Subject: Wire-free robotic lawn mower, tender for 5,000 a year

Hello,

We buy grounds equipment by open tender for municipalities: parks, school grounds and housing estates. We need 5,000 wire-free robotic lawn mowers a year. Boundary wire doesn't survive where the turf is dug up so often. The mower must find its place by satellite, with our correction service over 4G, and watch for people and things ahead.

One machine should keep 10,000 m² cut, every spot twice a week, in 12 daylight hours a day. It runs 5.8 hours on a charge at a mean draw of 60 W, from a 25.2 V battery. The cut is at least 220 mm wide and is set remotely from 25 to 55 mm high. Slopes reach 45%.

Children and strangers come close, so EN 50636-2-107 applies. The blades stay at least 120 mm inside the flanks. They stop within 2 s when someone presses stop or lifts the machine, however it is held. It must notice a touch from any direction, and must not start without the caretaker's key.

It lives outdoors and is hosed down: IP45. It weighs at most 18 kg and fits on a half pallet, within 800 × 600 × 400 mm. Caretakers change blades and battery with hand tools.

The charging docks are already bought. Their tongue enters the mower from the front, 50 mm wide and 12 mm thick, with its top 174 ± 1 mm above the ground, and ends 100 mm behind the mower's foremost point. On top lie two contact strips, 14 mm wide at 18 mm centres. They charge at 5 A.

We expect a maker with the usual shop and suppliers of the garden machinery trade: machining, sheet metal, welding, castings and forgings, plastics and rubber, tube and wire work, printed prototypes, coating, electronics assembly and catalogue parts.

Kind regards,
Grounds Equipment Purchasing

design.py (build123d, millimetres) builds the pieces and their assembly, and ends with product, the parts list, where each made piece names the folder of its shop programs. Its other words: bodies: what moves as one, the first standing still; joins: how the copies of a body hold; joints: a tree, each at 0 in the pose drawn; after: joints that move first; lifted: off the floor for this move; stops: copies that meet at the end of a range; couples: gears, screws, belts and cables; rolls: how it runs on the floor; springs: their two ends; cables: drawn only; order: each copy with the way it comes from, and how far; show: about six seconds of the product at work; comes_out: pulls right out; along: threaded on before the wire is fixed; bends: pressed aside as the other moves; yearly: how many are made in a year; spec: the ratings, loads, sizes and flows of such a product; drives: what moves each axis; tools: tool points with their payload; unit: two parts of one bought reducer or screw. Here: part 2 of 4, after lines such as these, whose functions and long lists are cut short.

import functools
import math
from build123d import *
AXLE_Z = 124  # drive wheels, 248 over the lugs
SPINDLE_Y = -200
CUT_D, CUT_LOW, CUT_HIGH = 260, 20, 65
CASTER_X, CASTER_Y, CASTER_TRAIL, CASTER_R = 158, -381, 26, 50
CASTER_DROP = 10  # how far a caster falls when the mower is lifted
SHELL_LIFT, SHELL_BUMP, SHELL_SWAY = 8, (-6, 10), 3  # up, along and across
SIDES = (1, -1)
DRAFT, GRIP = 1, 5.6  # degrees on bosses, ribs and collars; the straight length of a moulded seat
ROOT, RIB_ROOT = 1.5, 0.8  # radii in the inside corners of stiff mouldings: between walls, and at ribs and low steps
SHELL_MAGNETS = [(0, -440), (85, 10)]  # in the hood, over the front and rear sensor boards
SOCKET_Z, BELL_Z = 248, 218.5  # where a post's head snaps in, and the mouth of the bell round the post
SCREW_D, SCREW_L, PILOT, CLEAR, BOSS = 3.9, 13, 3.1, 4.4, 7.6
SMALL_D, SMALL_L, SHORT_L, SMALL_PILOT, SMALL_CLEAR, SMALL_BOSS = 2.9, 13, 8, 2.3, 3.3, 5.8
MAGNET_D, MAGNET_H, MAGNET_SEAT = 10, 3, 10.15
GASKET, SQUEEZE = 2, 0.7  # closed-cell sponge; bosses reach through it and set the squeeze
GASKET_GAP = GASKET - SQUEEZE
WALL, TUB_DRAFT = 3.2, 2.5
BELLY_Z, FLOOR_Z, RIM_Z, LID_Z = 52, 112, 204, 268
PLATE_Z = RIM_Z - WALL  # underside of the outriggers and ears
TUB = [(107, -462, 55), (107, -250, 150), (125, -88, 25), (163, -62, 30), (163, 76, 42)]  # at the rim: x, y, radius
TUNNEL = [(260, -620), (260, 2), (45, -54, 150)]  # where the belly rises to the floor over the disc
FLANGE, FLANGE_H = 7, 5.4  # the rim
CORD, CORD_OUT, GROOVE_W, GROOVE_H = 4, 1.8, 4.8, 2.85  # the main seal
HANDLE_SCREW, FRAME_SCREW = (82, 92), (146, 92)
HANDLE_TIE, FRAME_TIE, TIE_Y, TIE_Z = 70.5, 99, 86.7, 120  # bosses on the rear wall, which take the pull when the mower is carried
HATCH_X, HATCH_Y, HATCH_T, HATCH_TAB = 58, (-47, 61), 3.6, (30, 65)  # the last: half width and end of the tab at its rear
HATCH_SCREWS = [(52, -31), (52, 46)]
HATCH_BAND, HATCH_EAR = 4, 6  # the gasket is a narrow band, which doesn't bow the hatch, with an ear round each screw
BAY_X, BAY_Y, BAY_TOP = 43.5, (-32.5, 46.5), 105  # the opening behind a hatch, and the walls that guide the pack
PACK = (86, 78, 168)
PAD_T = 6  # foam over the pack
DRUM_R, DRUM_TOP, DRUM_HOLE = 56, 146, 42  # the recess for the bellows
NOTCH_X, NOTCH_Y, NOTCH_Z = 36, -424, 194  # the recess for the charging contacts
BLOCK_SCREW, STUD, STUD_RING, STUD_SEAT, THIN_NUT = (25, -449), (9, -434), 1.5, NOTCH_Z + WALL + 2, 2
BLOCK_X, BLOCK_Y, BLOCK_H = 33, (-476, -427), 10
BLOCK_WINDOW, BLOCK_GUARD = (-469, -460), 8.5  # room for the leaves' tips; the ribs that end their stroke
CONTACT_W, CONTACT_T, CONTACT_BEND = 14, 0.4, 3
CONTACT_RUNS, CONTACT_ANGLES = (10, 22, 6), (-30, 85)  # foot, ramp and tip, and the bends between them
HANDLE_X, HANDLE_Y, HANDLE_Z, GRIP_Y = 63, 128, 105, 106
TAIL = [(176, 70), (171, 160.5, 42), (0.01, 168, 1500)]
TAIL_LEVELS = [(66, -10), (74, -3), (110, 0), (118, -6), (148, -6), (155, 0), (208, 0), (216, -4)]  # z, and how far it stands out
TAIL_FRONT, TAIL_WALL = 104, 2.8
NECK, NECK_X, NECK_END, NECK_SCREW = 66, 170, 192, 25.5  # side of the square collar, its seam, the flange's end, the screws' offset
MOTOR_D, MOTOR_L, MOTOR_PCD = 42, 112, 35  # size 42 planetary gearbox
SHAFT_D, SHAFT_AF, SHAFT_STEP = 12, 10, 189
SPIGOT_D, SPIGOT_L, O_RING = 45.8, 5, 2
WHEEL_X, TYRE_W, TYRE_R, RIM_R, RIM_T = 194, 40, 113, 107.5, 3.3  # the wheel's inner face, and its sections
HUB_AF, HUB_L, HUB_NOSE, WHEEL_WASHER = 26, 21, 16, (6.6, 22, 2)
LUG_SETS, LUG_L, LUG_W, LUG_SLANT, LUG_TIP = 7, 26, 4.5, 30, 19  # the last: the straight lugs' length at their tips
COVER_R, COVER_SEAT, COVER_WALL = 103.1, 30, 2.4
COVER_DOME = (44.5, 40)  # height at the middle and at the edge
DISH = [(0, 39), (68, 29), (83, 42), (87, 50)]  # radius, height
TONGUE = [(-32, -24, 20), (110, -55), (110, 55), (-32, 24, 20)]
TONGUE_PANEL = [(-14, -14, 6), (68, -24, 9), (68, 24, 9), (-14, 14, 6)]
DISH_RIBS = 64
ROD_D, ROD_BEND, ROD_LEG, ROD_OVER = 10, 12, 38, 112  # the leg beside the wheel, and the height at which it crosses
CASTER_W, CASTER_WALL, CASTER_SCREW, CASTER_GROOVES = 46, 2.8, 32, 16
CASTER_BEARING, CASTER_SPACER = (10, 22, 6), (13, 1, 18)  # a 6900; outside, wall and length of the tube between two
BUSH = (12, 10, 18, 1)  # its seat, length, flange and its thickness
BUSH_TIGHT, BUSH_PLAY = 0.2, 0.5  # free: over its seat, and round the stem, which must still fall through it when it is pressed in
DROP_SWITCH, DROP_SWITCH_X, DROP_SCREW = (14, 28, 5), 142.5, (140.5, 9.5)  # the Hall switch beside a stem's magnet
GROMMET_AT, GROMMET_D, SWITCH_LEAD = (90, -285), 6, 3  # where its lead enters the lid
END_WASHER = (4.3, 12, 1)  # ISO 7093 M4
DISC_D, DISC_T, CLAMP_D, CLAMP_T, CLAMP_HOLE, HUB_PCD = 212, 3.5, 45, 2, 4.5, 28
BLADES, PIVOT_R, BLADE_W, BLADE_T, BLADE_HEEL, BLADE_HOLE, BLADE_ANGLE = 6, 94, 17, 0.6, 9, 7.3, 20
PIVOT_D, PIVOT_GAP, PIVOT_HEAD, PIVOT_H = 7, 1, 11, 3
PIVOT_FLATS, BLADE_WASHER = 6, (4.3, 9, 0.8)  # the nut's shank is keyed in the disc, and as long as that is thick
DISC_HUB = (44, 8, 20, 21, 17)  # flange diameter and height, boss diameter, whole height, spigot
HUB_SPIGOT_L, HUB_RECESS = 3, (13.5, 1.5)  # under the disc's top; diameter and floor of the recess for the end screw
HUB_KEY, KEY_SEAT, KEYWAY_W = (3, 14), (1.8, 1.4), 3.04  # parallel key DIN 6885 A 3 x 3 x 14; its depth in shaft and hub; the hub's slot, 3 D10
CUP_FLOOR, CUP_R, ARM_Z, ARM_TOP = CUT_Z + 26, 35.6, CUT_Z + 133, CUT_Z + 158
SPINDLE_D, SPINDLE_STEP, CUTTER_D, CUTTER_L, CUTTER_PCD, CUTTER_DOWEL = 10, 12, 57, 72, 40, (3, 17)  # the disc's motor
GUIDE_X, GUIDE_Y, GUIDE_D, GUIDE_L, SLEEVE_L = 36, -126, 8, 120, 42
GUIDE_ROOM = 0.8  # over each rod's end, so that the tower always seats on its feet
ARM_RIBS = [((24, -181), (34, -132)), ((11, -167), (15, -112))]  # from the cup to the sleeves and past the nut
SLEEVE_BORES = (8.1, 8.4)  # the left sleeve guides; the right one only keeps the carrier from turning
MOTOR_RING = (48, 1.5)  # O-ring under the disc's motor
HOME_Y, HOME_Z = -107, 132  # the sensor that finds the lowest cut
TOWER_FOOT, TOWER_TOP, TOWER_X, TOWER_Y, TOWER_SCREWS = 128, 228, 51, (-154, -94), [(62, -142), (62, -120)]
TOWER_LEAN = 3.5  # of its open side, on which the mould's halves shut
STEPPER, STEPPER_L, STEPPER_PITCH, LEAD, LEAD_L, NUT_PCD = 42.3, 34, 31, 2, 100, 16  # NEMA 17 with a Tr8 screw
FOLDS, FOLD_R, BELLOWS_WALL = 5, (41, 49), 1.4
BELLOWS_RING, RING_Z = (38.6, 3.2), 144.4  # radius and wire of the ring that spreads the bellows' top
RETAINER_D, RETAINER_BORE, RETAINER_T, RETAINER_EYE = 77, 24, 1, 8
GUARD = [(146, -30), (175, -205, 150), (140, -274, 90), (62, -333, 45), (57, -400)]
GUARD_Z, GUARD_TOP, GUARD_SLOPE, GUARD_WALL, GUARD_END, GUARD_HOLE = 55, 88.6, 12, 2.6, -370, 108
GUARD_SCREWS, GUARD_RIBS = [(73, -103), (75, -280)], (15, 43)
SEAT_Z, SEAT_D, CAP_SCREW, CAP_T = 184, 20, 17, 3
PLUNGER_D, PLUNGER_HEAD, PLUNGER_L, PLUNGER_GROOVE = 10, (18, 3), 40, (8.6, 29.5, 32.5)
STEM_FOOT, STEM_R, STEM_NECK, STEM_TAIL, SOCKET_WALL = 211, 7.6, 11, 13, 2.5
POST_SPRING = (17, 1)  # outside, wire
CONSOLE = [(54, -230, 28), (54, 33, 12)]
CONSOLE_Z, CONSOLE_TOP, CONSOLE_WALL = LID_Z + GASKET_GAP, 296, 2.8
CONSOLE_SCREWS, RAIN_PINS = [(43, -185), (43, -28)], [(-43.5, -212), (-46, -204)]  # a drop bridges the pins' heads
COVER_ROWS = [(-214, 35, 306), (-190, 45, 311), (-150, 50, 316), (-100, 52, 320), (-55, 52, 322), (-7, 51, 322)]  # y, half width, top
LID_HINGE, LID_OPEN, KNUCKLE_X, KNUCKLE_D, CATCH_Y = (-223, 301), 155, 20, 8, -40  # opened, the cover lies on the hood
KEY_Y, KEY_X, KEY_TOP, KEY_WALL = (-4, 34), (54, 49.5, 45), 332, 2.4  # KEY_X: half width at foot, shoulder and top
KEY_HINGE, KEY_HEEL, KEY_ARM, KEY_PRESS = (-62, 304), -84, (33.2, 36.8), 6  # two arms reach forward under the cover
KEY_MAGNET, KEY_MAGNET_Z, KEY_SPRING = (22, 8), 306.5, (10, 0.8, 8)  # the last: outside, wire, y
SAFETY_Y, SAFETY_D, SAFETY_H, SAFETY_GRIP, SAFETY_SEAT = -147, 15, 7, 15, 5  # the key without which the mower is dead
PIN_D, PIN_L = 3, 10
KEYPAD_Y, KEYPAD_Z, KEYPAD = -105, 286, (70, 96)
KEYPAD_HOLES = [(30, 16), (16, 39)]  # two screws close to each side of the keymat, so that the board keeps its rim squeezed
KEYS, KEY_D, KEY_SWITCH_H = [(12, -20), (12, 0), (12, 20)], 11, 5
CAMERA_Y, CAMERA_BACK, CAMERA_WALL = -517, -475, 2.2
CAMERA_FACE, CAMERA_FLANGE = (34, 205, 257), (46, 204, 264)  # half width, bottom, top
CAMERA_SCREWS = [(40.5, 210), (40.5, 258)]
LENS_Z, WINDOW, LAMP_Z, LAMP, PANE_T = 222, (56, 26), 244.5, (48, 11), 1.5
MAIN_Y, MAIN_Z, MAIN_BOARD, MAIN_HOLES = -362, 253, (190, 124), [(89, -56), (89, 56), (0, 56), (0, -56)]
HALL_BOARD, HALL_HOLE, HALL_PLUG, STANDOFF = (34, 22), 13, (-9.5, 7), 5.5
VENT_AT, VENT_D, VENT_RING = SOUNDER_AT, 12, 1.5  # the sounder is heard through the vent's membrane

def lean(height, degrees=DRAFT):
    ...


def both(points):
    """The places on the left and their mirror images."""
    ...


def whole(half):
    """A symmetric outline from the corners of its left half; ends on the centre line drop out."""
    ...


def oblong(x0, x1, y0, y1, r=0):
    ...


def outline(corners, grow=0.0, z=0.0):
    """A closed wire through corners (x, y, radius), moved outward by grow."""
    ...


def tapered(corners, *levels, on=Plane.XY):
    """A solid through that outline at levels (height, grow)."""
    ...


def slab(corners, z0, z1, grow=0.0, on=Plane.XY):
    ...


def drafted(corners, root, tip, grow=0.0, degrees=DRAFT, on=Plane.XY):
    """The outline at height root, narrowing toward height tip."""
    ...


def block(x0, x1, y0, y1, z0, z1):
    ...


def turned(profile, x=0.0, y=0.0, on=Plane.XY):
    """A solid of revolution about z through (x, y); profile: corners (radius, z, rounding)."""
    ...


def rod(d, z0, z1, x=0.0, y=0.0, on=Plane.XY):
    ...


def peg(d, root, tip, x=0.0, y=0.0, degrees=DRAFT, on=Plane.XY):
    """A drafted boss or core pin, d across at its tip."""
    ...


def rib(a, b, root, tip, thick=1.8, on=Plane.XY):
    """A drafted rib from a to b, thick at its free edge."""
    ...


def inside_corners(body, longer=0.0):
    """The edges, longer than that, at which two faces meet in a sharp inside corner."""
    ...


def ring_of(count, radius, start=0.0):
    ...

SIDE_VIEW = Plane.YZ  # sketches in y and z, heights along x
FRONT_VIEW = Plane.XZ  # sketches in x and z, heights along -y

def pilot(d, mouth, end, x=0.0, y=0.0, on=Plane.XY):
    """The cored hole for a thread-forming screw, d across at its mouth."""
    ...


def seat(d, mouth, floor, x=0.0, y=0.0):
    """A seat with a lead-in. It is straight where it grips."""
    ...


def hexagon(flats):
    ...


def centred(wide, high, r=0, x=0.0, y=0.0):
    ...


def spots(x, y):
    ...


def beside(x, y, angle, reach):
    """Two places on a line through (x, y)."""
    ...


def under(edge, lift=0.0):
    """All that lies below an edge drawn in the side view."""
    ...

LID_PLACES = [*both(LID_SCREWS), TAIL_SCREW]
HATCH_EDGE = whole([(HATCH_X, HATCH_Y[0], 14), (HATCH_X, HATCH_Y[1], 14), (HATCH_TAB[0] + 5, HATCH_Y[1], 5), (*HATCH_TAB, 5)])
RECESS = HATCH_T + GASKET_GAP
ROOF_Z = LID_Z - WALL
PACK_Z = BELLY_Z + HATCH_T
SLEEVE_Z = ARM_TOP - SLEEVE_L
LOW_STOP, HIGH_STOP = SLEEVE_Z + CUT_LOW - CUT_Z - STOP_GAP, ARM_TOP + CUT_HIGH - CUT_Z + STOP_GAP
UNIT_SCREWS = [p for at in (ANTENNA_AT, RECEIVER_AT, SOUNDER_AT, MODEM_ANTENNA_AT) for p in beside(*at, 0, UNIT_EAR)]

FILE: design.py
HALL_SCREWS = [p for at in SHELL_MAGNETS for p in beside(*at, 0, HALL_HOLE)]
STEM_TOP = RIM_Z + BUSH[3] + CASTER_DROP
DROP_SWITCH_Z = STEM_TOP + END_WASHER[2]  # level with the stem's magnet while the caster stands on the ground
DROP_SCREWS = [p for x in SIDES for p in beside(x * DROP_SCREW[0], CASTER_Y, 90, DROP_SCREW[1])]
MAIN_SPOTS = sorted(set(both(MAIN_HOLES)))
COLLAR_Y = -CAMERA_BACK - GASKET_GAP  # along -y: where the camera's collar ends
COLLAR = oblong(-CAMERA_FLANGE[0], CAMERA_FLANGE[0], *CAMERA_FLANGE[1:], 5)


@functools.cache
def lid_body(wall=0.0):
    with BuildPart() as body:
        add(tapered(whole(TUB), (RIM_Z - wall, -wall), (LID_Z - wall, -wall - lean(LID_Z - RIM_Z, TUB_DRAFT))))
        fillet(body.faces().sort_by(Axis.Z)[-1].edges(), 4.5 - wall)
    return body.part


def collar_pocket():
    return tapered(COLLAR, (450, -3.2), (COLLAR_Y + 1, -2.8), on=FRONT_VIEW).cut(*(peg(8, 449, COLLAR_Y + 2, x + math.copysign(0.5, x), z, 0.6, FRONT_VIEW) for x, z in both(CAMERA_SCREWS))) - lid_body()


@functools.cache
def make_upper_chassis():
    middle, ribs_z = sum(BAY_Y) / 2, PACK_Z + PACK[2] + PAD_T * 0.75
    bosses = [peg(SMALL_BOSS, LID_Z, ROOF_Z - STANDOFF, x, y) for x, y in UNIT_SCREWS + HALL_SCREWS] + [peg(SMALL_BOSS, LID_Z, MAIN_Z, x, MAIN_Y + y) for x, y in MAIN_SPOTS]
    ribs = [rib((-32, middle + y), (32, middle + y), LID_Z, ribs_z, 1.5) for y in (-20, 20)] + [rib((x, middle - 24), (x, middle + 24), LID_Z, ribs_z, 1.5) for x in (-20, 20)]
    with BuildPart() as lid:
        add([lid_body(), drafted(whole(TUB), RIM_Z, RIM_Z + WALL, FLANGE, 2)])
        add(slab(COLLAR, 450, COLLAR_Y, on=FRONT_VIEW) + block(-CAMERA_FLANGE[0], CAMERA_FLANGE[0], -450, -COLLAR_Y, RIM_Z, RIM_Z + 8))
        add(collar_pocket(), mode=Mode.SUBTRACT)
        fillet(inside_corners(lid, 30), ROOT)
        add(lid_body(WALL).cut(*ribs), mode=Mode.SUBTRACT)
        fillet(inside_corners(lid, 30).filter_by(lambda e: abs(e.center().Y - middle) < BAY_X), RIB_ROOT)
        add(bosses + [peg(13, RIM_Z, RIM_Z + WALL, x, y, 2) for x, y in LID_PLACES])
        add([drafted(oblong(s * TUB[0][0], s * (DROP_SCREW[0] + 6), CASTER_Y - 14, CASTER_Y + 14, 3), RIM_Z, RIM_Z + WALL, degrees=2) for s in SIDES])  # ears for the casters' switches
        add([peg(SMALL_BOSS, RIM_Z + 1, DROP_SWITCH_Z, x, y) for x, y in DROP_SCREWS])
        add([pilot(SMALL_PILOT, COLLAR_Y, COLLAR_Y - 13, x, z, FRONT_VIEW) for x, z in both(CAMERA_SCREWS)] + [rod(20, 450, 470, 0, LENS_Z + 10, FRONT_VIEW)], mode=Mode.SUBTRACT)
        holes = [rod(CLEAR, RIM_Z - 1, RIM_Z + 5, x, y) for x, y in LID_PLACES] + [rod(CLEAR, ROOF_Z - 1, LID_Z + 1, x, y) for x, y in both(CONSOLE_SCREWS)]
        holes += [pilot(SMALL_PILOT, ROOF_Z - STANDOFF, ROOF_Z + 1.6, x, y) for x, y in UNIT_SCREWS + HALL_SCREWS] + [pilot(SMALL_PILOT, MAIN_Z, ROOF_Z, x, MAIN_Y + y) for x, y in MAIN_SPOTS]
        holes += [pilot(SMALL_PILOT, DROP_SWITCH_Z, RIM_Z + 2.2, x, y) for x, y in DROP_SCREWS] + [rod(GROMMET_D, ROOF_Z - 1, LID_Z + 1, x, y) for x, y in both([GROMMET_AT])]
        add(holes + [slab(centred(50, 26, 8, 0, -175), ROOF_Z - 1, LID_Z + 1), rod(VENT_D + 0.2, ROOF_Z - 1, LID_Z + 1, *VENT_AT)], mode=Mode.SUBTRACT)  # ways for the console's leads and the vent
    return lid.part


def make_cord_seal():
    path = outline(whole(TUB), CORD_OUT, RIM_Z - GROOVE_H / 2)
    with BuildPart() as cord:
        with BuildSketch(Plane(path @ 0, z_dir=path % 0)):
            Circle(CORD / 2)
        sweep(path=path)
    return cord.part


def make_hatch():
    with BuildPart() as hatch:
        add([drafted(HATCH_EDGE, HATCH_T, 0, degrees=2), *(peg(7, HATCH_T, RECESS, x, y) for x, y in both(HATCH_SCREWS))])
        add([peg(8.4, -1, 1.6, x, y, 2) + block(x, 2 * x, y - 4.2, y + 4.2, -1, 1.6) + rod(CLEAR, 0, RECESS, x, y) for x, y in both(HATCH_SCREWS)], mode=Mode.SUBTRACT)
        add([drafted(centred(30, 30, 1, s * 26, 4), -1, 0.4) for s in SIDES], mode=Mode.SUBTRACT)  # sunk fields for the warning signs
        add(drafted(centred(3, 7, 1.2, -HATCH_SCREWS[0][0] - 1, -15), -1, 1.6, degrees=2), mode=Mode.SUBTRACT)  # a notch for a lever
    return hatch.part


def gasket(edge, hole, screws, d):
    with BuildPart() as sheet:
        add(slab(edge, 0, GASKET))
        add([slab(hole, 0, GASKET), *(rod(d, 0, GASKET, x, y) for x, y in screws)], mode=Mode.SUBTRACT)
    return sheet.part


def hatch_band():
    (x, front), (_, rear) = HATCH_SCREWS
    tip, waist = x + HATCH_EAR, BAY_X + 0.5 + HATCH_BAND
    return whole([(tip, front - HATCH_EAR, 5), (tip, front + HATCH_EAR, 5), (waist, front + HATCH_EAR, 2), (waist, rear - HATCH_EAR, 2), (tip, rear - HATCH_EAR, 5), (tip, rear + HATCH_EAR, 5)])


HATCH_GASKET = (hatch_band(), oblong(-BAY_X - 0.5, BAY_X + 0.5, BAY_Y[0] - 0.5, BAY_Y[1] + 0.5, 5), both(HATCH_SCREWS), 7.6)
CONSOLE_GASKET = (whole(CONSOLE), oblong(-35, 35, -210, 24, 8), both(CONSOLE_SCREWS), BOSS + 1)
CAMERA_GASKET = (COLLAR, oblong(-35, 35, CAMERA_FLANGE[1] + 5, CAMERA_FLANGE[2] - 5, 3), both(CAMERA_SCREWS), SMALL_BOSS + 0.4)
PAD = centred(70, 48, 4)


def make_hatch_gasket():
    return gasket(*HATCH_GASKET)


def make_console_gasket():
    return gasket(*CONSOLE_GASKET)


def make_camera_gasket():
    return gasket(*CAMERA_GASKET)


def make_battery_pad():
    with BuildPart() as pad:
        add(slab(PAD, 0, PAD_T))
    return pad.part


def handle_trough(wall):
    return tapered(oblong(-HANDLE_X, HANDLE_X, 40, HANDLE_Y, 7), (PLATE_Z + wall, 4 - wall), (HANDLE_Z + wall, -wall))


def make_handle():
    (x, y), foot = HANDLE_SCREW, TIE_Z - 7
    web = tapered(oblong(HANDLE_X - 2, HANDLE_TIE + 6, TIE_Y, TIE_Y + 3), (foot, -lean(TIE_Z - foot, 0.6)), (PLATE_Z, lean(PLATE_Z - TIE_Z, 0.6)))
    web -= rod(CLEAR, -80, -95, HANDLE_TIE, TIE_Z, FRONT_VIEW) + slab([(HANDLE_TIE + s * (CLEAR / 2 + wide), z) for s, wide, z in ((1, 0, TIE_Z), (-1, 0, TIE_Z), (-1, 0.2, foot - 1), (1, 0.2, foot - 1))], -95, -80, on=FRONT_VIEW)
    with BuildPart() as handle:
        add([handle_trough(0), drafted(oblong(-x - 14, x + 14, TIE_Y - 12, y + 12, 5), PLATE_Z, PLATE_Z - 3, degrees=2)])
        add([rib((s * HANDLE_X, y + 9), (s * (x + 8), y + 9), PLATE_Z - 1, PLATE_Z - 30) for s in SIDES])
        add(slab([(0, 0), (TIE_Y + lean(TIE_Z, 0.6), 0), (TIE_Y - lean(PLATE_Z - TIE_Z, 0.6), PLATE_Z), (0, PLATE_Z)], -200, 200, on=SIDE_VIEW), mode=Mode.SUBTRACT)
        add([web, web.mirror(Plane.YZ)])
        add(handle_trough(3), mode=Mode.SUBTRACT)
        fillet(inside_corners(handle, 3), ROOT)
        add(block(3.5 - HANDLE_X, HANDLE_X - 3.5, 0, GRIP_Y, 0, HANDLE_Z + 4), mode=Mode.SUBTRACT)  # room for the fingers
        add([rod(CLEAR, PLATE_Z - 4, PLATE_Z + 1, s * x, y) for s in SIDES], mode=Mode.SUBTRACT)
    return handle.part


def tail_body(wall=0.0, reach=0.0):
    levels = [(z, out - wall) for z, out in TAIL_LEVELS]
    if reach:
        levels = [(levels[0][0] - reach, levels[0][1]), *levels, (levels[-1][0] + reach, levels[-1][1])]
    return tapered([*TAIL[:2], (0, *TAIL[2][1:]), *((-x, *rest) for x, *rest in TAIL[1::-1])], *levels)


def make_tail_frame():
    x, y = FRAME_SCREW
    low, high = TAIL_LEVELS[0][0], TAIL_LEVELS[-1][0]
    ribs = [drafted(centred(2.1, high - low - 16, 0, at, (low + high) / 2), -170, -146 + abs(at) / 20, degrees=0.6, on=FRONT_VIEW) for at in (-FRAME_TIE, -FRAME_TIE / 2, 0, FRAME_TIE / 2, FRAME_TIE)]
    struts = [peg(13.6, -170, -TIE_Y, s * FRAME_TIE, TIE_Z, 0.6, FRONT_VIEW) for s in SIDES]
    feet = [tapered(centred(30, 3, 0, s * x, PLATE_Z - 1.5), (-165, lean(157 - y, 0.6)), (7 - y, -lean(15, 0.6)), on=FRONT_VIEW) + drafted(centred(2.6, 24, 0, s * (x - 13), PLATE_Z - 14), -165, -y - 10, degrees=0.6, on=FRONT_VIEW) for s in SIDES]
    with BuildPart() as tail:
        add(tail_body())
        add([tail_body(TAIL_WALL, 1), block(-200, 200, 0, TAIL_FRONT, 0, 300)], mode=Mode.SUBTRACT)
        add(drafted(oblong(-200, 200, low + 0.1, high - 0.1), -TAIL_FRONT + 1, -180, degrees=0.7, on=FRONT_VIEW), mode=Mode.INTERSECT)
        add([part & tail_body(TAIL_WALL / 2) for part in ribs + feet + struts])
        add([peg(8.4, -175, -TIE_Y - 3, s * FRAME_TIE, TIE_Z, 0.6, FRONT_VIEW) + rod(CLEAR, -TIE_Y - 4, -TIE_Y, s * FRAME_TIE, TIE_Z, FRONT_VIEW) for s in SIDES], mode=Mode.SUBTRACT)
        add([rod(CLEAR, PLATE_Z - 4, PLATE_Z + 1, s * x, y) for s in SIDES], mode=Mode.SUBTRACT)
    return tail.part


def make_charging_block():
    edge, low = oblong(-BLOCK_X, BLOCK_X, *BLOCK_Y, 4), NOTCH_Z - BLOCK_H
    with BuildPart() as holder:
        add(drafted(edge, NOTCH_Z, low))
        add(drafted(edge, NOTCH_Z + 1, low + 2.5, -2.3).cut(*(peg(13, low, NOTCH_Z + 2, x, y) for x, y in both([BLOCK_SCREW])), *(peg(12.6, low, NOTCH_Z + 2, x, y) for x, y in both([STUD]))), mode=Mode.SUBTRACT)
        add([rib((x, BLOCK_Y[0] + 1), (x, BLOCK_Y[1] - 2), low + 1, low - BLOCK_GUARD, 1.6) for x in (-2 * STUD[0], 0, 2 * STUD[0])])  # they part the contacts, keep them from turning, and stop the dock's tongue
        add([rib((x, BLOCK_Y[0] + 1), (x, BLOCK_WINDOW[0] - 1), low + 1, low - 3, 1.4) for x, _ in both([STUD, BLOCK_SCREW])] + [rib((2 - BLOCK_X, BLOCK_WINDOW[0] - 1.2), (BLOCK_X - 2, BLOCK_WINDOW[0] - 1.2), low + 1, low - 2.5, 1.4)])
        add([drafted(oblong(x - CONTACT_W / 2 - 0.6, x + CONTACT_W / 2 + 0.6, *BLOCK_WINDOW, 1), low + 3, low - 0.1) for x, _ in both([STUD])], mode=Mode.SUBTRACT)
        add([peg(8, low - 1, NOTCH_Z - 3, x, y) + rod(CLEAR, low, NOTCH_Z, x, y) for x, y in both([BLOCK_SCREW])] + [peg(4.3, NOTCH_Z, low, x, y) + Pos(x, y) * slab(hexagon(7.2), low, low + THIN_NUT) for x, y in both([STUD])], mode=Mode.SUBTRACT)
    return holder.part


CONTACT_HEEL, CONTACT_FORK, CONTACT_SLOT = 6, 4.5, 1.2

def make_contact():
    """A leaf with two fingers; its stud is at the origin, and it runs along +x under z = thickness."""
    spot, angle, line = Vector(-CONTACT_HEEL, CONTACT_T / 2), 0, []
    radius = CONTACT_BEND + CONTACT_T / 2
    for run, turn in zip(CONTACT_RUNS, (*CONTACT_ANGLES, 0)):
        way = Vector(1, 0).rotate(Axis.Z, angle)
        line.append(Edge.make_line(spot, spot + way * run))
        spot += way * run
        if turn:
            about = Axis(spot + way.rotate(Axis.Z, math.copysign(90, turn)) * radius, (0, 0, 1))
            arc = [about.position + (spot - about.position).rotate(Axis.Z, turn * k / 2) for k in range(3)]
            line.append(Edge.make_three_point_arc(*arc))
            spot, angle = arc[-1], angle + turn
    with BuildPart() as leaf:
        with BuildSketch(Plane.YZ.offset(-CONTACT_HEEL)):
            Rectangle(CONTACT_W, CONTACT_T, align=(Align.CENTER, Align.MIN))
        sweep(path=Plane.XZ * Wire(line))
        add([rod(4.3, -1, 1), block(CONTACT_FORK, 60, -CONTACT_SLOT / 2, CONTACT_SLOT / 2, -40, 40)], mode=Mode.SUBTRACT)
    return leaf.part


# ---------------------------------------------------------------- shell posts
def make_post_plunger():
    (head, thick), (groove, low, high), r = PLUNGER_HEAD, PLUNGER_GROOVE, PLUNGER_D / 2
    with BuildPart() as plunger:
        add(turned([(0, 0), (head / 2, 0, 0.5), (head / 2, thick, 0.5), (r, thick, 0.4), (r, low), (groove / 2, low), (groove / 2, high), (r, high), (r, PLUNGER_L - 1), (r - 0.6, PLUNGER_L), (0, PLUNGER_L)]))
    return plunger.part


def make_post_cap():
    stop = SEAT_Z + PLUNGER_HEAD[1] + SHELL_LIFT - RIM_Z
    with BuildPart() as cap:
        with BuildSketch():
            SlotCenterToCenter(2 * CAP_SCREW, 10)
            Circle(SEAT_D / 2 + 2.5)
        extrude(amount=CAP_T)
        add(peg(13.6, 0, stop))  # guides the plunger and ends its lift
        add([seat(PLUNGER_D + 0.3, stop, CAP_T), *(rod(CLEAR, 0, CAP_T, s * CAP_SCREW) for s in SIDES)], mode=Mode.SUBTRACT)
    return cap.part


def make_post_stem():
    """A rubber column that bends when the shell is bumped. A cable tie holds its bead in the plunger's groove; its hollow head is drawn through the shell by the tail."""
    groove, low, high = PLUNGER_GROOVE
    low, high, top, r, neck = SEAT_Z + low, SEAT_Z + high, SEAT_Z + PLUNGER_L, PLUNGER_D / 2, SOCKET_Z + SOCKET_WALL
    with BuildPart() as stem:
        add(turned([(r, STEM_FOOT), (STEM_R, STEM_FOOT, 0.6), (STEM_R, top + 1.5, 2), (6.2, top + 4, 2), (6.2, SOCKET_Z - 4, 1), (9, SOCKET_Z - 2.2, 0.6), (9, SOCKET_Z, 0.6), (STEM_NECK / 2, SOCKET_Z), (STEM_NECK / 2, neck),
                    (STEM_NECK / 2 + 1.5, neck), (STEM_NECK / 2 + 1.5, neck + 1), (2.5, neck + 7, 2), (2, neck + 7 + STEM_TAIL, 1), (0, neck + 7 + STEM_TAIL), (0, neck + 2.5), (2.6, neck + 2.5, 2), (3.6, top),
                    (r, top), (r, high), (groove / 2, high), (groove / 2, low), (r, low)]))
    return stem.part


def coil(outside, wire, length):
    with BuildPart() as spring:
        with BuildSketch():
            Circle(outside / 2)
            Circle(outside / 2 - wire, mode=Mode.SUBTRACT)
        extrude(amount=length)
    return spring.part


POST_SPRING_L = RIM_Z - SEAT_Z - PLUNGER_HEAD[1]
KEY_SPRING_L = KEY_TOP - KEY_WALL - CONSOLE_TOP


def make_post_spring():
    return coil(*POST_SPRING, POST_SPRING_L)


def make_key_spring():
    return coil(*KEY_SPRING[:2], KEY_SPRING_L)

# ---------------------------------------------------------------- wheel drives (z points outward along the axle)
FLANGE_T, SEAL_TOP = 3, 17
SEAL_FLOOR, SEAL_D, SEAL_LEAD_IN, BEARING_SEAT = FLANGE_T + 6, 22, (22.8, 1.5), 20.95  # seal DIN 3760 A 12 x 22 x 7 in 22 H8; bearing 6801
FLANGE_BORE = [(SEAL_LEAD_IN[0], SEAL_TOP), (SEAL_D, SEAL_TOP - SEAL_LEAD_IN[1]), (SEAL_D, SEAL_FLOOR), (BEARING_SEAT + 0.4, SEAL_FLOOR), (BEARING_SEAT, SEAL_FLOOR - 0.5), (BEARING_SEAT, FLANGE_T)]  # diameter, z
FLANGE_HOLE, HEAD_SEAT = 17, 7.7  # the last: the flat that each screw's head has between the root radii
WEB_T = 3.4
HUB_IN = WHEEL_X - SHAFT_STEP  # how far the hub stands out of the wheel
HUB_TOP = HUB_L - HUB_IN
HUB_EDGE = [(x, y, 1.5) for x, y in hexagon(HUB_AF)]


def make_flange_moulding():
    long, square, screws = NECK_END - NECK_X, centred(NECK, NECK, 9), spots(NECK_SCREW, NECK_SCREW) + ring_of(4, MOTOR_PCD / 2)
    with BuildPart() as flange:
        add(drafted(square, 0, long))
        add(drafted(square, long + 1, FLANGE_T, -2.5).cut(peg(27, 0, SEAL_TOP, degrees=0.6)), mode=Mode.SUBTRACT)
        fillet(inside_corners(flange), ROOT)
        add([peg(HEAD_SEAT, FLANGE_T + 2 * ROOT, FLANGE_T, x, y, 0.6) for x, y in screws], mode=Mode.SUBTRACT)
        add(peg(SPIGOT_D - 0.1, 0, -SPIGOT_L, degrees=0.6) - seat(MOTOR_D + 0.2, -SPIGOT_L, 0))  # centres itself in the collar; the gearbox floats in it until the bearing has lined it up
        add([peg(SEAL_D - 0.8, long, SEAL_FLOOR), peg(BEARING_SEAT - 0.8, SEAL_FLOOR, FLANGE_T), rod(FLANGE_HOLE, -1, long)], mode=Mode.SUBTRACT)
        add([rod(CLEAR, 0, FLANGE_T, x, y) for x, y in screws], mode=Mode.SUBTRACT)
    return flange.part


def make_motor_flange():
    with BuildPart() as flange:
        add(make_flange_moulding())
        add(turned([(0, SEAL_TOP), *((d / 2, z) for d, z in FLANGE_BORE), (0, FLANGE_T)]), mode=Mode.SUBTRACT)
    return flange.part


def make_wheel_hub():
    """Its nose reaches through the wheel's web, so that the screw clamps steel on steel."""
    with BuildPart() as hub:
        add([slab(HUB_EDGE, 0, HUB_L), rod(HUB_NOSE, HUB_L, HUB_L + WEB_T)])
        add(slab(hexagon(SHAFT_AF + 0.1), 0, HUB_L + WEB_T), mode=Mode.SUBTRACT)
    return hub.part


def rim_body():
    return peg(2 * RIM_R, 0, TYRE_W, degrees=0.6)


@functools.cache
def make_wheel():
    inner, bead = RIM_R - RIM_T, COVER_SEAT + 1.7
    room = turned([(0, WEB_T), (inner - 0.35, WEB_T, 1), (inner, bead), (COVER_R + 0.2, bead + 0.1), (COVER_R + 0.2, bead + 1), (inner, bead + 4), (inner + 0.1, TYRE_W + 1), (0, TYRE_W + 1)])
    spokes = [rib((x * 0.14, y * 0.14), (x, y), 0, 18, 2) for x, y in ring_of(12, RIM_R - 1)]
    stops = [rib((x * 0.92, y * 0.92), (x, y), 0, COVER_SEAT, 1.8) for x, y in ring_of(12, RIM_R - 1, 15)]  # the cover rests on them
    with BuildPart() as wheel:
        add(rim_body())
        add(room.cut(drafted(hexagon(HUB_AF), 0, HUB_TOP + WEB_T, 3.4), *spokes, *stops), mode=Mode.SUBTRACT)
        add([tapered(HUB_EDGE, (-1, 1.6), (0.5, lean(HUB_TOP, 0.55)), (HUB_TOP, 0)), rod(HUB_NOSE + 0.3, 0, 30)], mode=Mode.SUBTRACT)
    return wheel.part


def lug_plane(angle):
    """z points out of the tread at that angle, y along the axle."""
    out = Vector(1, 0, 0).rotate(Axis.Z, angle)
    return Plane((0, 0, TYRE_W / 2), x_dir=Vector(0, 0, 1).cross(out), z_dir=out)


@functools.cache
def make_tyre():
    pitch, shift = 360 / LUG_SETS / 4, (TYRE_W - LUG_L) / 2 - 1.2
    lugs = []
    for k in range(4 * LUG_SETS):
        along, slant, tip = ((-shift, 0, 0), (0, -LUG_SLANT, 0.5), (shift, 0, 0), (0, LUG_SLANT, 0.5))[k % 4]
        place = lug_plane(90 + k * pitch).location * Pos(0, along) * Rot(0, 0, slant)
        root, crest = outline(centred(LUG_W, LUG_L, 1.2), 1, TYRE_R - 2), outline(centred(LUG_W, LUG_L if slant else LUG_TIP, 1.2), 0, AXLE_Z - 0.02 - tip)
        lugs.append(place * Solid.make_loft([root, crest], ruled=True))
    with BuildPart() as tyre:
        add(turned([(0, 0), (TYRE_R - 0.8, 0), (TYRE_R, 0.8), (TYRE_R, TYRE_W - 0.8), (TYRE_R - 0.8, TYRE_W), (0, TYRE_W)]))
        add(lugs)
        add(rim_body(), mode=Mode.SUBTRACT)
    return tyre.part


def dome(wall=0.0):
    top, edge = (z - wall for z in COVER_DOME)
    r = COVER_R - wall
    arc = Edge.make_tangent_arc((0, 0, top), (1, 0, 0), (r - 0.1, 0, edge))
    sides = Wire.make_polygon([(r - 0.1, 0, edge), (r + 0.2, 0, 20 - wall), (0, 0, 20 - wall), (0, 0, top)], close=False)
    return Solid.revolve(Face(Wire([arc, *sides.edges()])), 360, Axis.Z)


def dish(wall=0.0):
    """The ring-shaped hollow of the wheel cover, less the tongue that reaches into it."""
    hollow = turned([*DISH, (DISH[-1][0], 60), (0, 60)]) if not wall else turned([(0, DISH[0][1] - wall), *((r + wall * 0.45, z - wall * 1.05) for r, z in DISH[1:]), (DISH[-1][0] + 2, 60), (0, 60)])
    return hollow - tapered(TONGUE, (20, 7 - wall), (61, -3 - wall))


@functools.cache
def make_wheel_cover():
    (_, middle), (r, low) = DISH[:2]
    fall = math.degrees(math.atan2(middle - low, r))
    ribs = [Pos(0, 0, middle) * Rot(0, 0, 360 * k / DISH_RIBS) * Rot(0, fall, 0) * tapered(oblong(26, 65, -0.4, 0.4), (-0.5, 0.5), (0.8, 0)) for k in range(6, DISH_RIBS - 5)]
    with BuildPart() as cover:
        add(dome())
        add(dish().cut(*ribs), mode=Mode.SUBTRACT)
        add(turned([(COVER_R - 1, COVER_SEAT), (COVER_R + 0.8, COVER_SEAT), (COVER_R + 0.8, COVER_SEAT + 1.6), (COVER_R - 1, COVER_SEAT + 1.6)]))  # snaps behind the wheel's bead
        add(block(COVER_R + 0.1, 200, -50, 50, COVER_SEAT, COVER_SEAT + 2), mode=Mode.SUBTRACT)  # a flat that keeps the gate's stub off the wheel
        add(dome(COVER_WALL).cut(dish(COVER_WALL), (drafted(TONGUE_PANEL, 50, 30, 2.6, 3) - drafted(TONGUE_PANEL, 29, 51, -5, 3)) - dome(COVER_WALL + 1.8)), mode=Mode.SUBTRACT)
        add(block(-200, 200, -200, 200, 0, COVER_SEAT) - rod(2 * DISH[2][0], -1, 40), mode=Mode.SUBTRACT)
        add((drafted(TONGUE_PANEL, 50, 38, 0.5, 3) - drafted(TONGUE_PANEL, 37, 51, -3.2, 3)) - dome(2), mode=Mode.SUBTRACT)
    return cover.part


# ---------------------------------------------------------------- casters
BEARING_OUT = CASTER_SPACER[2] / 2 + CASTER_BEARING[2]  # from the wheel's middle to the outer face of a bearing
ROD_END = BEARING_OUT - 0.3
LEG_TILT = math.degrees(math.atan2(CASTER_TRAIL, ROD_OVER - CASTER_R))
ROD_PATH = [(ROD_END, CASTER_TRAIL, CASTER_R), (-ROD_LEG, CASTER_TRAIL, CASTER_R), (-ROD_LEG, 0, ROD_OVER), (0, 0, ROD_OVER), (0, 0, STEM_TOP)]
ROD_TAP, ROD_CHAMFER = 12, 0.5
COLLAR_L, COLLAR_D, COLLAR_NOSE, COLLAR_BORE = 10, 16, 13.5, ROD_D + 0.05


def make_caster_rod():
    """Axle, leg and stem in one; the stem stands on the z axis."""
    with BuildPart() as bent:
        with BuildLine() as path:
            FilletPolyline(*ROD_PATH, radius=ROD_BEND)
        with BuildSketch(Plane(ROD_PATH[0], z_dir=(1, 0, 0))):
            Circle(ROD_D / 2)
        sweep(path=path.line)
        chamfer(bent.faces().filter_by(GeomType.PLANE).edges(), ROD_CHAMFER)
        add([rod(6, ROD_END - ROD_TAP, ROD_END, CASTER_TRAIL, CASTER_R, SIDE_VIEW), rod(4, STEM_TOP - ROD_TAP, STEM_TOP)], mode=Mode.SUBTRACT)
    return bent.part


def make_caster_collar():
    r, bore = COLLAR_D / 2, COLLAR_BORE / 2
    with BuildPart() as collar:
        add(turned([(bore, 0), (r, 0), (r, COLLAR_L - 2), (COLLAR_NOSE / 2, COLLAR_L - 0.75), (COLLAR_NOSE / 2, COLLAR_L), (bore, COLLAR_L)]))
    return collar.part


def make_stem_bush():
    """The flange seats at z = 0, and the body goes down. Like its seat, it is straight where it grips."""
    hole, long, flange, thick = BUSH
    r, outside, tip, knee = (ROD_D + BUSH_PLAY) / 2, (hole + BUSH_TIGHT) / 2, thick - long, GRIP - long
    with BuildPart() as bush:
        add(turned([(r, tip), (outside - 0.3, tip), (outside, tip + 0.8), (outside, knee), (outside + lean(knee, 0.6), 0), (flange / 2, 0), (flange / 2, thick),
                    (r + 0.3, thick), (r + lean(thick - knee, 0.6), thick - 0.3), (r, knee)]))
    return bush.part


def make_caster_spacer():
    return coil(*CASTER_SPACER)


def caster_body(wall=0.0):
    r, half = CASTER_R - wall, CASTER_W / 2 - wall
    return turned([(0, -wall), (r, -wall), (r - 0.4, 8, 40), (r - 3.4, half, 7 - wall), (0, half)])


@functools.cache
def make_caster_half():
    """Two of these, one turned over, make a wheel: each screw passes one half and bites in the other."""
    half = CASTER_W / 2
    posts = [peg(CASTER_BEARING[1] + 5.6, half, CASTER_SPACER[2] / 2 - CASTER_WALL), peg(CASTER_SPACER[0] + 5.6, half, 0), peg(12.4, half, 0, CASTER_SCREW), peg(BOSS, half, 0, -CASTER_SCREW)]
    webs = [rib((x * 0.14, y * 0.14), (x, y), half, 1, 1.5) for x, y in ring_of(4, CASTER_R, 60)[::2] + ring_of(4, CASTER_R, 120)[::2]]
    grooves = [Rot(0, 0, 360 * (k + 0.5) / CASTER_GROOVES) * drafted(oblong(CASTER_R - 7, CASTER_R + 1, -1.1, 1.1), half, -1) for k in range(CASTER_GROOVES)]
    with BuildPart() as shell:
        add(caster_body())
        add(caster_body(CASTER_WALL).cut(*posts, *webs), mode=Mode.SUBTRACT)
        add([groove - caster_body(0.8) for groove in grooves], mode=Mode.SUBTRACT)
        add([seat(CASTER_BEARING[1] - 0.1, BEARING_OUT - 0.6, CASTER_SPACER[2] / 2), peg(CASTER_BEARING[1] + 0.7, half, BEARING_OUT - 0.6), peg(19, half, CASTER_SPACER[2] / 2 - 0.4), peg(CASTER_SPACER[0] + 0.4, half, 0, degrees=0.6)], mode=Mode.SUBTRACT)  # bearing 6900; the spacer lies captive and in line
        add([peg(8, half + 1, 3, CASTER_SCREW) + rod(CLEAR, -1, 4, CASTER_SCREW), pilot(PILOT, 0, half - CASTER_WALL, -CASTER_SCREW)], mode=Mode.SUBTRACT)
    return shell.part


# ---------------------------------------------------------------- cutting unit
BLADE_L = CUT_D / 2 - PIVOT_R
BLADE_EDGE = oblong(-BLADE_HEEL, BLADE_L, -BLADE_W / 2, BLADE_W / 2, 0.6)
ARM_T = 3
HOME_MAGNET_Z = ARM_Z - 12
CUFF_R, CUFF_T = CUP_R - lean(ARM_Z - CUP_FLOOR, 0.6) - 0.3, 2.7


def make_disc():
    """Its top face, on which the blades lie, is at z = 0."""
    with BuildPart() as disc:
        add(turned([(DISC_HUB[4] / 2 + 0.05, -DISC_T), (DISC_D / 2 - 1.5, -DISC_T, 2), (DISC_D / 2, 0), (DISC_HUB[4] / 2 + 0.05, 0)]))
        add([peg(108, -1, 6) - peg(104, 7, -2), *(rib((x * 0.46, y * 0.46), (x, y), -1, 6) for x, y in ring_of(BLADES, 53, 30))])
        add([rod(4.3, -DISC_T, 0, x, y) for x, y in ring_of(3, HUB_PCD / 2)], mode=Mode.SUBTRACT)
        add([Rot(0, 0, 360 * k / BLADES) * Pos(PIVOT_R, 0) * slab(hexagon(PIVOT_FLATS + 0.1), -DISC_T, 0) for k in range(BLADES)], mode=Mode.SUBTRACT)
    return disc.part


def make_disc_clamp():
    with BuildPart() as clamp:
        with BuildSketch():
            Circle(CLAMP_D / 2)
            with PolarLocations(HUB_PCD / 2, 3):
                Circle(CLAMP_HOLE / 2, mode=Mode.SUBTRACT)
        extrude(amount=CLAMP_T)
    return clamp.part


def make_disc_hub():
    wide, thick, boss, high, spigot = DISC_HUB
    with BuildPart() as hub:
        add(turned([(0, -HUB_SPIGOT_L), (spigot / 2 - 0.3, -HUB_SPIGOT_L), (spigot / 2, 0.3 - HUB_SPIGOT_L), (spigot / 2, 0), (wide / 2, 0), (wide / 2, thick - 0.5), (wide / 2 - 0.5, thick), (boss / 2, thick), (boss / 2, high - 0.5), (boss / 2 - 0.5, high), (0, high)]))
        add([rod(SPINDLE_D, -HUB_SPIGOT_L, high), rod(HUB_RECESS[0], -HUB_SPIGOT_L, HUB_RECESS[1])], mode=Mode.SUBTRACT)
        add(block(0, SPINDLE_D / 2 + KEY_SEAT[1], -KEYWAY_W / 2, KEYWAY_W / 2, HUB_RECESS[1], high), mode=Mode.SUBTRACT)  # keyway
        add([rod(4, 0, thick, x, y) for x, y in ring_of(3, HUB_PCD / 2)], mode=Mode.SUBTRACT)  # M4
    return hub.part


def make_blade():
    run = BLADE_T / math.tan(math.radians(BLADE_ANGLE))
    with BuildPart() as blade:
        add(slab(BLADE_EDGE, 0, BLADE_T))
        add([slab([(s * BLADE_W / 2, 0), (s * BLADE_W / 2, BLADE_T), (s * (BLADE_W / 2 - run), BLADE_T)], -20, 50, on=SIDE_VIEW) for s in SIDES], mode=Mode.SUBTRACT)
        add(rod(BLADE_HOLE, 0, BLADE_T), mode=Mode.SUBTRACT)
    return blade.part


def make_pivot_nut():
    """The blade swings on its round neck. Its six-sided shank passes through the disc, so that the screw tightens on steel."""
    with BuildPart() as nut:
        add([rod(PIVOT_HEAD, PIVOT_GAP, PIVOT_GAP + PIVOT_H), rod(PIVOT_D, 0, PIVOT_GAP), slab(hexagon(PIVOT_FLATS), -DISC_T, 0)])
        add(rod(4, -DISC_T, PIVOT_GAP + PIVOT_H), mode=Mode.SUBTRACT)  # M4
    return nut.part


@functools.cache
def make_cup_moulding():
    """Holds the disc's motor; its arm carries the guide sleeves and the lead nut."""
    arm = whole([(27, SPINDLE_Y + 10), (GUIDE_X + 9.5, GUIDE_Y - 8, 12), (GUIDE_X + 9.5, GUIDE_Y + 9, 6), (10, HOME_Y + 7, 6)])
    guides, nut_screws = both([(GUIDE_X, GUIDE_Y)]), [(x, GUIDE_Y + y) for x, y in ring_of(2, NUT_PCD / 2)]
    foot, (ring, cord) = CUP_R - lean(ARM_Z - CUP_FLOOR, 0.6), MOTOR_RING
    with BuildPart() as cup:
        add(turned([(0, CUP_FLOOR), (foot - 0.6, CUP_FLOOR), (foot, CUP_FLOOR + 0.6), (CUP_R, ARM_Z), (CUP_R - 0.3, ARM_TOP), (0, ARM_TOP)], 0, SPINDLE_Y))
        add([drafted(arm, ARM_Z, ARM_Z + ARM_T), peg(2 * CUP_R + 3 * ROOT, ARM_Z, ARM_Z + ARM_T, 0, SPINDLE_Y)])
        add([rib((s * a[0], a[1]), (s * b[0], b[1]), ARM_Z + 1, ARM_TOP, 2.6) for a, b in ARM_RIBS for s in SIDES])
        add([peg(14, ARM_Z, z, x, y) for x, y in guides for z in (ARM_TOP, SLEEVE_Z)])
        fillet(inside_corners(cup, 5).filter_by(lambda e: e.center().Z > ARM_Z + 1), RIB_ROOT)
        add(peg(2 * CUP_R - 8, ARM_TOP + 1, CUP_FLOOR + 3, 0, SPINDLE_Y, 0.6), mode=Mode.SUBTRACT)
        fillet(inside_corners(cup, 20), ROOT)
        add(peg(13.6, ARM_Z, HOME_MAGNET_Z, 0, HOME_Y))
        add(peg(CUTTER_DOWEL[0] - 0.2, CUP_FLOOR + 2, CUP_FLOOR + 6, 0, SPINDLE_Y + CUTTER_DOWEL[1]))  # clocks the motor
        add([peg(GUIDE_D - 1.2, ARM_TOP, SLEEVE_Z, x, y, 0.6) for x, y in guides], mode=Mode.SUBTRACT)
        add(turned(oblong(ring / 2 - 0.2, ring / 2 + 1.3 * cord, CUP_FLOOR + 3 - 0.8 * cord, CUP_FLOOR + 4), 0, SPINDLE_Y), mode=Mode.SUBTRACT)
        add([rod(10.8, ARM_Z - 1, ARM_TOP, 0, GUIDE_Y), *(rod(3.4, ARM_Z, ARM_Z + ARM_T, x, y) for x, y in nut_screws)], mode=Mode.SUBTRACT)
        add(seat(MAGNET_SEAT, HOME_MAGNET_Z, HOME_MAGNET_Z + MAGNET_H, 0, HOME_Y) + peg(8.4, HOME_MAGNET_Z, ARM_Z, 0, HOME_Y), mode=Mode.SUBTRACT)
        add([seat(22.1, CUP_FLOOR + 3, CUP_FLOOR - 1, 0, SPINDLE_Y), *(rod(CLEAR, CUP_FLOOR, CUP_FLOOR + 4, x, SPINDLE_Y + y) for x, y in ring_of(4, CUTTER_PCD / 2, 45))], mode=Mode.SUBTRACT)
    return cup.part


def make_motor_cup():
    with BuildPart() as cup:
        add(make_cup_moulding())
        add([rod(d, SLEEVE_Z, ARM_TOP, s * GUIDE_X, GUIDE_Y) for s, d in zip(SIDES, SLEEVE_BORES)], mode=Mode.SUBTRACT)
    return cup.part


def tower_body(wall=0.0):
    return tapered(oblong(-TOWER_X, TOWER_X, TOWER_Y[0] - 20, TOWER_Y[1], 6), (TOWER_FOOT - wall, 1.6 - wall), (TOWER_TOP - wall, -wall))


def before_tower():
    """All that lies ahead of the tower's open side."""
    return slab([(-300, TOWER_FOOT), (TOWER_Y[0], TOWER_FOOT), (TOWER_Y[0] + lean(300 - TOWER_FOOT, TOWER_LEAN), 300), (-300, 300)], -100, 100, on=SIDE_VIEW)


def make_height_tower():
    top = FLOOR_Z + WALL + GUIDE_L + GUIDE_ROOM
    with BuildPart() as tower:
        add([tower_body(), drafted(oblong(-TOWER_SCREWS[0][0] - 6, TOWER_SCREWS[0][0] + 6, TOWER_Y[0] - 10, TOWER_SCREWS[1][1] + 7, 4), TOWER_FOOT, TOWER_FOOT + 3)])
        add([peg(GUIDE_D + 5, TOWER_TOP - 1, top + 2.3, s * GUIDE_X, GUIDE_Y) for s in SIDES])
        add([tower_body(3).cut(*(peg(GUIDE_D + 5, TOWER_TOP, HIGH_STOP, s * GUIDE_X, GUIDE_Y) for s in SIDES)), before_tower()], mode=Mode.SUBTRACT)
        fillet(inside_corners(tower, 20), ROOT)
        add([seat(GUIDE_D + 0.1, HIGH_STOP, top, s * GUIDE_X, GUIDE_Y) for s in SIDES] + [seat(22.2, TOWER_TOP, TOWER_TOP - 4, 0, GUIDE_Y)], mode=Mode.SUBTRACT)
        add([rod(3.4, TOWER_TOP - 4, TOWER_TOP, x, GUIDE_Y + y) for x, y in spots(STEPPER_PITCH / 2, STEPPER_PITCH / 2)] + [rod(CLEAR, TOWER_FOOT, TOWER_FOOT + 3, x, y) for x, y in both(TOWER_SCREWS)], mode=Mode.SUBTRACT)
    return tower.part


def bellows_line():
    """The middle of the bellows' wall, from the cup's cuff up to the drum."""
    low, high = CUP_FLOOR + 14.5, DRUM_TOP - WALL - 5
    return [(FOLD_R[k % 2 == 0], low + (high - low) * k / (2 * FOLDS - 1)) for k in range(2 * FOLDS)]


def bellows_inside():
    """From the cuff, which is stretched over the cup, up through the folds to the groove of the spreading ring."""
    low, half = CUP_FLOOR, BELLOWS_WALL * 0.9
    top = FOLD_R[0] - half
    groove = [(top - 0.9, RING_Z - 2.8), (top, RING_Z - 1.4), (top, RING_Z + 1.4), (top - 0.9, RING_Z + 2.8)]
    return [(CUFF_R, low), (CUFF_R, low + 9.3), *((r - half, z, 0.6 + k % 2) for k, (r, z) in enumerate(bellows_line()[:-1])), (top, bellows_line()[-1][1]), *groove, (top, DRUM_TOP + 3)]


def make_bellows():
    inside, half, under = bellows_inside(), BELLOWS_WALL * 0.9, DRUM_TOP - WALL
    outside = [(CUFF_R + CUFF_T, CUP_FLOOR), (CUFF_R + CUFF_T, CUP_FLOOR + 8.2), *((r + half, z, 1.6 - k % 2) for k, (r, z) in enumerate(bellows_line())), (DRUM_HOLE + 3, under - 1.6), (DRUM_HOLE + 3, under), (DRUM_HOLE, under),
               (DRUM_HOLE, DRUM_TOP), (DRUM_HOLE + 0.8, DRUM_TOP), (DRUM_HOLE + 0.8, DRUM_TOP + 0.8), (DRUM_HOLE - 1, DRUM_TOP + 3)]
    with BuildPart() as bellows:
        add(turned(outside + inside[::-1]))
    return bellows.part


def make_bellows_retainer():
    """Keeps the cuff and its tie on the cup. Two of the motor's screws hold it; the heads of the other two, which are in before it, clock it."""
    with BuildPart() as retainer:
        with BuildSketch():
            Circle(RETAINER_D / 2)
            Circle(RETAINER_BORE / 2, mode=Mode.SUBTRACT)
            with PolarLocations(CUTTER_PCD / 2, 2, 45):
                Circle(CLAMP_HOLE / 2, mode=Mode.SUBTRACT)
            with PolarLocations(CUTTER_PCD / 2, 2, 135):
                Circle(RETAINER_EYE / 2, mode=Mode.SUBTRACT)
        extrude(amount=RETAINER_T)
    return retainer.part


def guard_body(wall=0.0):
    out = wall * 1.06
    return tapered(whole(GUARD), (GUARD_Z - wall, -out + wall * GUARD_SLOPE / (GUARD_TOP - GUARD_Z)), (GUARD_TOP - wall, -GUARD_SLOPE - out + wall * GUARD_SLOPE / (GUARD_TOP - GUARD_Z)))


def guard_limits():
    return slab(whole(TUNNEL), 0, 200, -26) & block(-300, 300, GUARD_END, 100, -1, 201)


@functools.cache
def make_guard():
    under = GUARD_TOP - GUARD_WALL
    skids = [tapered(oblong(s * x - 0.9, s * x + 0.9, GUARD_END - 5, GUARD_END + 32), (under + 1, 0.3), (under - 18, 0)) - slab([(GUARD_END + 34, under), (GUARD_END + 12, under - 19), (GUARD_END + 40, under - 19)], -100, 100, on=SIDE_VIEW) for x in GUARD_RIBS for s in SIDES]
    with BuildPart() as guard:
        add(guard_body())
        fillet(guard.faces().sort_by(Axis.Z)[-1].edges().filter_by(lambda e: -390 < e.center().Y < -50), 8)
        add([peg(14, under, FLOOR_Z, x, y, 2) for x, y in both(GUARD_SCREWS)])
        room = guard_body(GUARD_WALL)
        add(room.fillet(8 - GUARD_WALL, room.faces().sort_by(Axis.Z)[-1].edges().filter_by(lambda e: -390 < e.center().Y < -50)).cut(*skids), mode=Mode.SUBTRACT)
        add(guard_limits(), mode=Mode.INTERSECT)
        add([rod(GUARD_HOLE, under - 1, FLOOR_Z, 0, SPINDLE_Y), *(peg(9.4, under - 1, FLOOR_Z - 3, x, y, 2) + rod(CLEAR, under, FLOOR_Z, x, y) for x, y in both(GUARD_SCREWS))], mode=Mode.SUBTRACT)
    return guard.part

# ---------------------------------------------------------------- console
CEILING = CONSOLE_TOP - CONSOLE_WALL
KEY_PLACES = [(x, KEYPAD_Y + y) for x, y in both(KEYS)]
KEYPAD_SPOTS = [p for hole in KEYPAD_HOLES for p in spots(*hole)]
KEYPAD_SCREWS = [(x, KEYPAD_Y + y) for x, y in KEYPAD_SPOTS]
STOP_SCREWS = [p for at in both([KEY_MAGNET]) for p in beside(*at, 90, HALL_HOLE)]
HINGE_LUGS = [(LID_HINGE, KNUCKLE_X + 0.3, KNUCKLE_X + 4.5), (KEY_HINGE, KEY_ARM[1] + 0.3, KEY_ARM[1] + 4.5)]  # axis, from and to along x
KEYMAT_EDGE = centred(46, 64, 5, 0, KEYPAD_Y)
COVER_FOOT = CONSOLE_TOP
CATCH_Z = COVER_FOOT + 0.6  # the underside of the cover's magnet
KEY_GUIDE = KEY_MAGNET[0] + 8.6  # ribs beside the key's magnet bosses take a sideways blow


def lug(y, z, x0, x1):
    """A post with a round top, for a hinge pin."""
    r = KNUCKLE_D / 2
    side = slab([(y - r - 0.4, CONSOLE_TOP - 1), (y + r + 0.4, CONSOLE_TOP - 1), (y + r, z + r, r - 0.2), (y - r, z + r, r - 0.2)], min(x0, x1), max(x0, x1), on=SIDE_VIEW)
    return side & drafted(oblong(min(x0, x1), max(x0, x1), y - 9, y + 9), CONSOLE_TOP - 1, z + 9, degrees=0.6)

@functools.cache
def make_console():
    inside = [peg(SMALL_BOSS, CONSOLE_TOP, KEYPAD_Z, x, y) for x, y in KEYPAD_SCREWS] + [peg(14, CONSOLE_TOP, CONSOLE_TOP - MAGNET_H - 2, 0, CATCH_Y)]
    inside += [drafted(KEYMAT_EDGE, CONSOLE_TOP, CEILING - 2.5, 1.9) - drafted(KEYMAT_EDGE, CEILING - 3, CONSOLE_TOP + 1, 0.15)]  # a fence round the keymat
    inside += [peg(SMALL_BOSS, CONSOLE_TOP, CEILING - STANDOFF, x, y) for x, y in STOP_SCREWS]
    with BuildPart() as console:
        add(drafted(whole(CONSOLE), CONSOLE_Z, CONSOLE_TOP))
        add(drafted(whole(CONSOLE), CONSOLE_Z - 1, CEILING, -CONSOLE_WALL).cut(*inside), mode=Mode.SUBTRACT)
        fillet(inside_corners(console, 100), ROOT)
        add([peg(BOSS, CONSOLE_TOP - 1, LID_Z, x, y) for x, y in both(CONSOLE_SCREWS)])
        add([lug(*axis, s * x0, s * x1) for axis, x0, x1 in HINGE_LUGS for s in SIDES] + [peg(4.4, CONSOLE_TOP - 1, CONSOLE_TOP + 4, 0, KEY_SPRING[2])])
        add([rib((s * KEY_GUIDE, KEY_MAGNET[1] - 6), (s * KEY_GUIDE, KEY_MAGNET[1] + 8), CONSOLE_TOP - 1, KEY_MAGNET_Z + 5, 2) for s in SIDES])
        add(peg(SAFETY_D + 4, CONSOLE_TOP - 1, CONSOLE_TOP + SAFETY_SEAT, 0, SAFETY_Y).cut(seat(SAFETY_D + 0.4, CONSOLE_TOP + SAFETY_SEAT, CONSOLE_TOP, 0, SAFETY_Y),
                                                                                        drafted(centred(30, 3, 0, 0, SAFETY_Y), CONSOLE_TOP + SAFETY_SEAT + 1, CONSOLE_TOP)))  # the safety key's seat, slit to drain
        add([rod(PIN_D - 0.05, s * (x0 - 1), s * (x1 + 1), *axis, SIDE_VIEW) for axis, x0, x1 in HINGE_LUGS for s in SIDES], mode=Mode.SUBTRACT)
        holes = [pilot(PILOT, LID_Z, CEILING - 1, x, y) for x, y in both(CONSOLE_SCREWS)] + [pilot(SMALL_PILOT, KEYPAD_Z, CEILING, x, y) for x, y in KEYPAD_SCREWS]
        holes += [pilot(SMALL_PILOT, CEILING - STANDOFF, CEILING + 1.5, x, y) for x, y in STOP_SCREWS] + [rod(3.2, CEILING, CONSOLE_TOP, x, y) for x, y in RAIN_PINS]
        holes += [seat(MAGNET_SEAT, CONSOLE_TOP, CONSOLE_TOP - MAGNET_H, 0, CATCH_Y)]
        add(holes + [rod(KEY_D + 0.6, CEILING - 1, CONSOLE_TOP + 1, x, y) for x, y in KEY_PLACES], mode=Mode.SUBTRACT)
    return console.part


def make_keymat():
    """Its rim is squeezed between the console and the keypad board; each key stands over a switch."""
    edge, web, pip = KEYMAT_EDGE, CEILING - 1.2, KEYPAD_Z + KEY_SWITCH_H + 0.5
    with BuildPart() as mat:
        add(drafted(edge, KEYPAD_Z, CEILING + 1))
        add([drafted(edge, KEYPAD_Z - 1, web, -2.6), drafted(edge, CEILING + 2, CEILING - 0.2, -2.6)], mode=Mode.SUBTRACT)
        add([turned([(0, pip), (2.5, pip), (2.5, web + 0.1), (KEY_D / 2, web + 0.1), (KEY_D / 2 - 0.2, CONSOLE_TOP + 1.5, 1), (0, CONSOLE_TOP + 1.5)], x, y) for x, y in KEY_PLACES])
    return mat.part


def console_cover_body(wall=0.0):
    sections = []
    for y, half, top in COVER_ROWS:
        corners = [(-half, COVER_FOOT - 3), (half, COVER_FOOT - 3), (half - 0.25 * (top - COVER_FOOT), top - 2.4, 6), (0, top + 0.6, 150), (0.25 * (top - COVER_FOOT) - half, top - 2.4, 6)]
        corners[:2] = [(x, z - 2 * wall) for x, z in corners[:2]]
        sections.append(FRONT_VIEW * outline(corners, -wall, -y))
    return Solid.make_loft(sections)


def knuckle():
    y, z = LID_HINGE
    arm = [(y, z + 1.8), (COVER_ROWS[0][0] + 1, z + 1.8), (COVER_ROWS[0][0] + 1, z + 3.9), (y, z + 3.9)]
    eye = rod(KNUCKLE_D, KNUCKLE_X - 5, KNUCKLE_X, y, z, SIDE_VIEW)
    web = slab([(y, z - 3.4), (y + 14, z - 3.4), (y + 50, z + 10), (y + 12, z + 3.6), (y, z + 3.6)], 0, KNUCKLE_X, on=SIDE_VIEW)  # carries the knuckle into the cover
    web &= drafted(oblong(KNUCKLE_X - 4.7, KNUCKLE_X - 0.3, y - 1, y + 51), z + 11, z - 4)
    return slab(arm, -KNUCKLE_X, KNUCKLE_X, on=SIDE_VIEW).fuse(eye, eye.mirror(Plane.YZ), web, web.mirror(Plane.YZ))


@functools.cache
def make_console_cover():
    with BuildPart() as cover:
        add(console_cover_body())
        add([console_cover_body(2.5) - peg(13.6, 330, CATCH_Z, 0, CATCH_Y, 0.6), block(-100, 100, -300, 100, 200, COVER_FOOT)], mode=Mode.SUBTRACT)
        add(seat(MAGNET_SEAT, CATCH_Z, CATCH_Z + MAGNET_H, 0, CATCH_Y) + peg(8.4, CATCH_Z, COVER_ROWS[-1][2] - 3, 0, CATCH_Y, 0.6), mode=Mode.SUBTRACT)
        add(knuckle())
        add(rod(PIN_D + 0.2, -KNUCKLE_X, KNUCKLE_X, *LID_HINGE, SIDE_VIEW), mode=Mode.SUBTRACT)
    return cover.part


def key_body(wall=0.0):
    levels = zip(KEY_X, (CONSOLE_TOP - 1 - wall, KEY_TOP - 12 - wall / 4, KEY_TOP - wall), (0, 0.8, 4 - wall * 0.2))
    with BuildPart() as body:
        add(Solid.make_loft([outline(oblong(-x, x, KEY_Y[0] + inset, KEY_Y[1] - inset, 7 - inset), -wall, z) for x, z, inset in levels], ruled=True))
        fillet(body.faces().sort_by(Axis.Z)[-1].edges(), 2.9 - wall)
    return body.part


def key_foot(lift=0.0):
    """What lies under the key's edge: the heels of its arms rest on the console, and all behind the pins lands on it when pressed."""
    (y, z), rise = KEY_HINGE, math.tan(math.radians(KEY_PRESS))
    landing = z - (z - CONSOLE_TOP) / math.cos(math.radians(KEY_PRESS))
    return under([(-200, CONSOLE_TOP), (KEY_HEEL + 4, CONSOLE_TOP), (KEY_HEEL + 8, landing + 6 * rise), (y + 6, landing + 6 * rise), (y + 200, landing + 200 * rise)], lift)
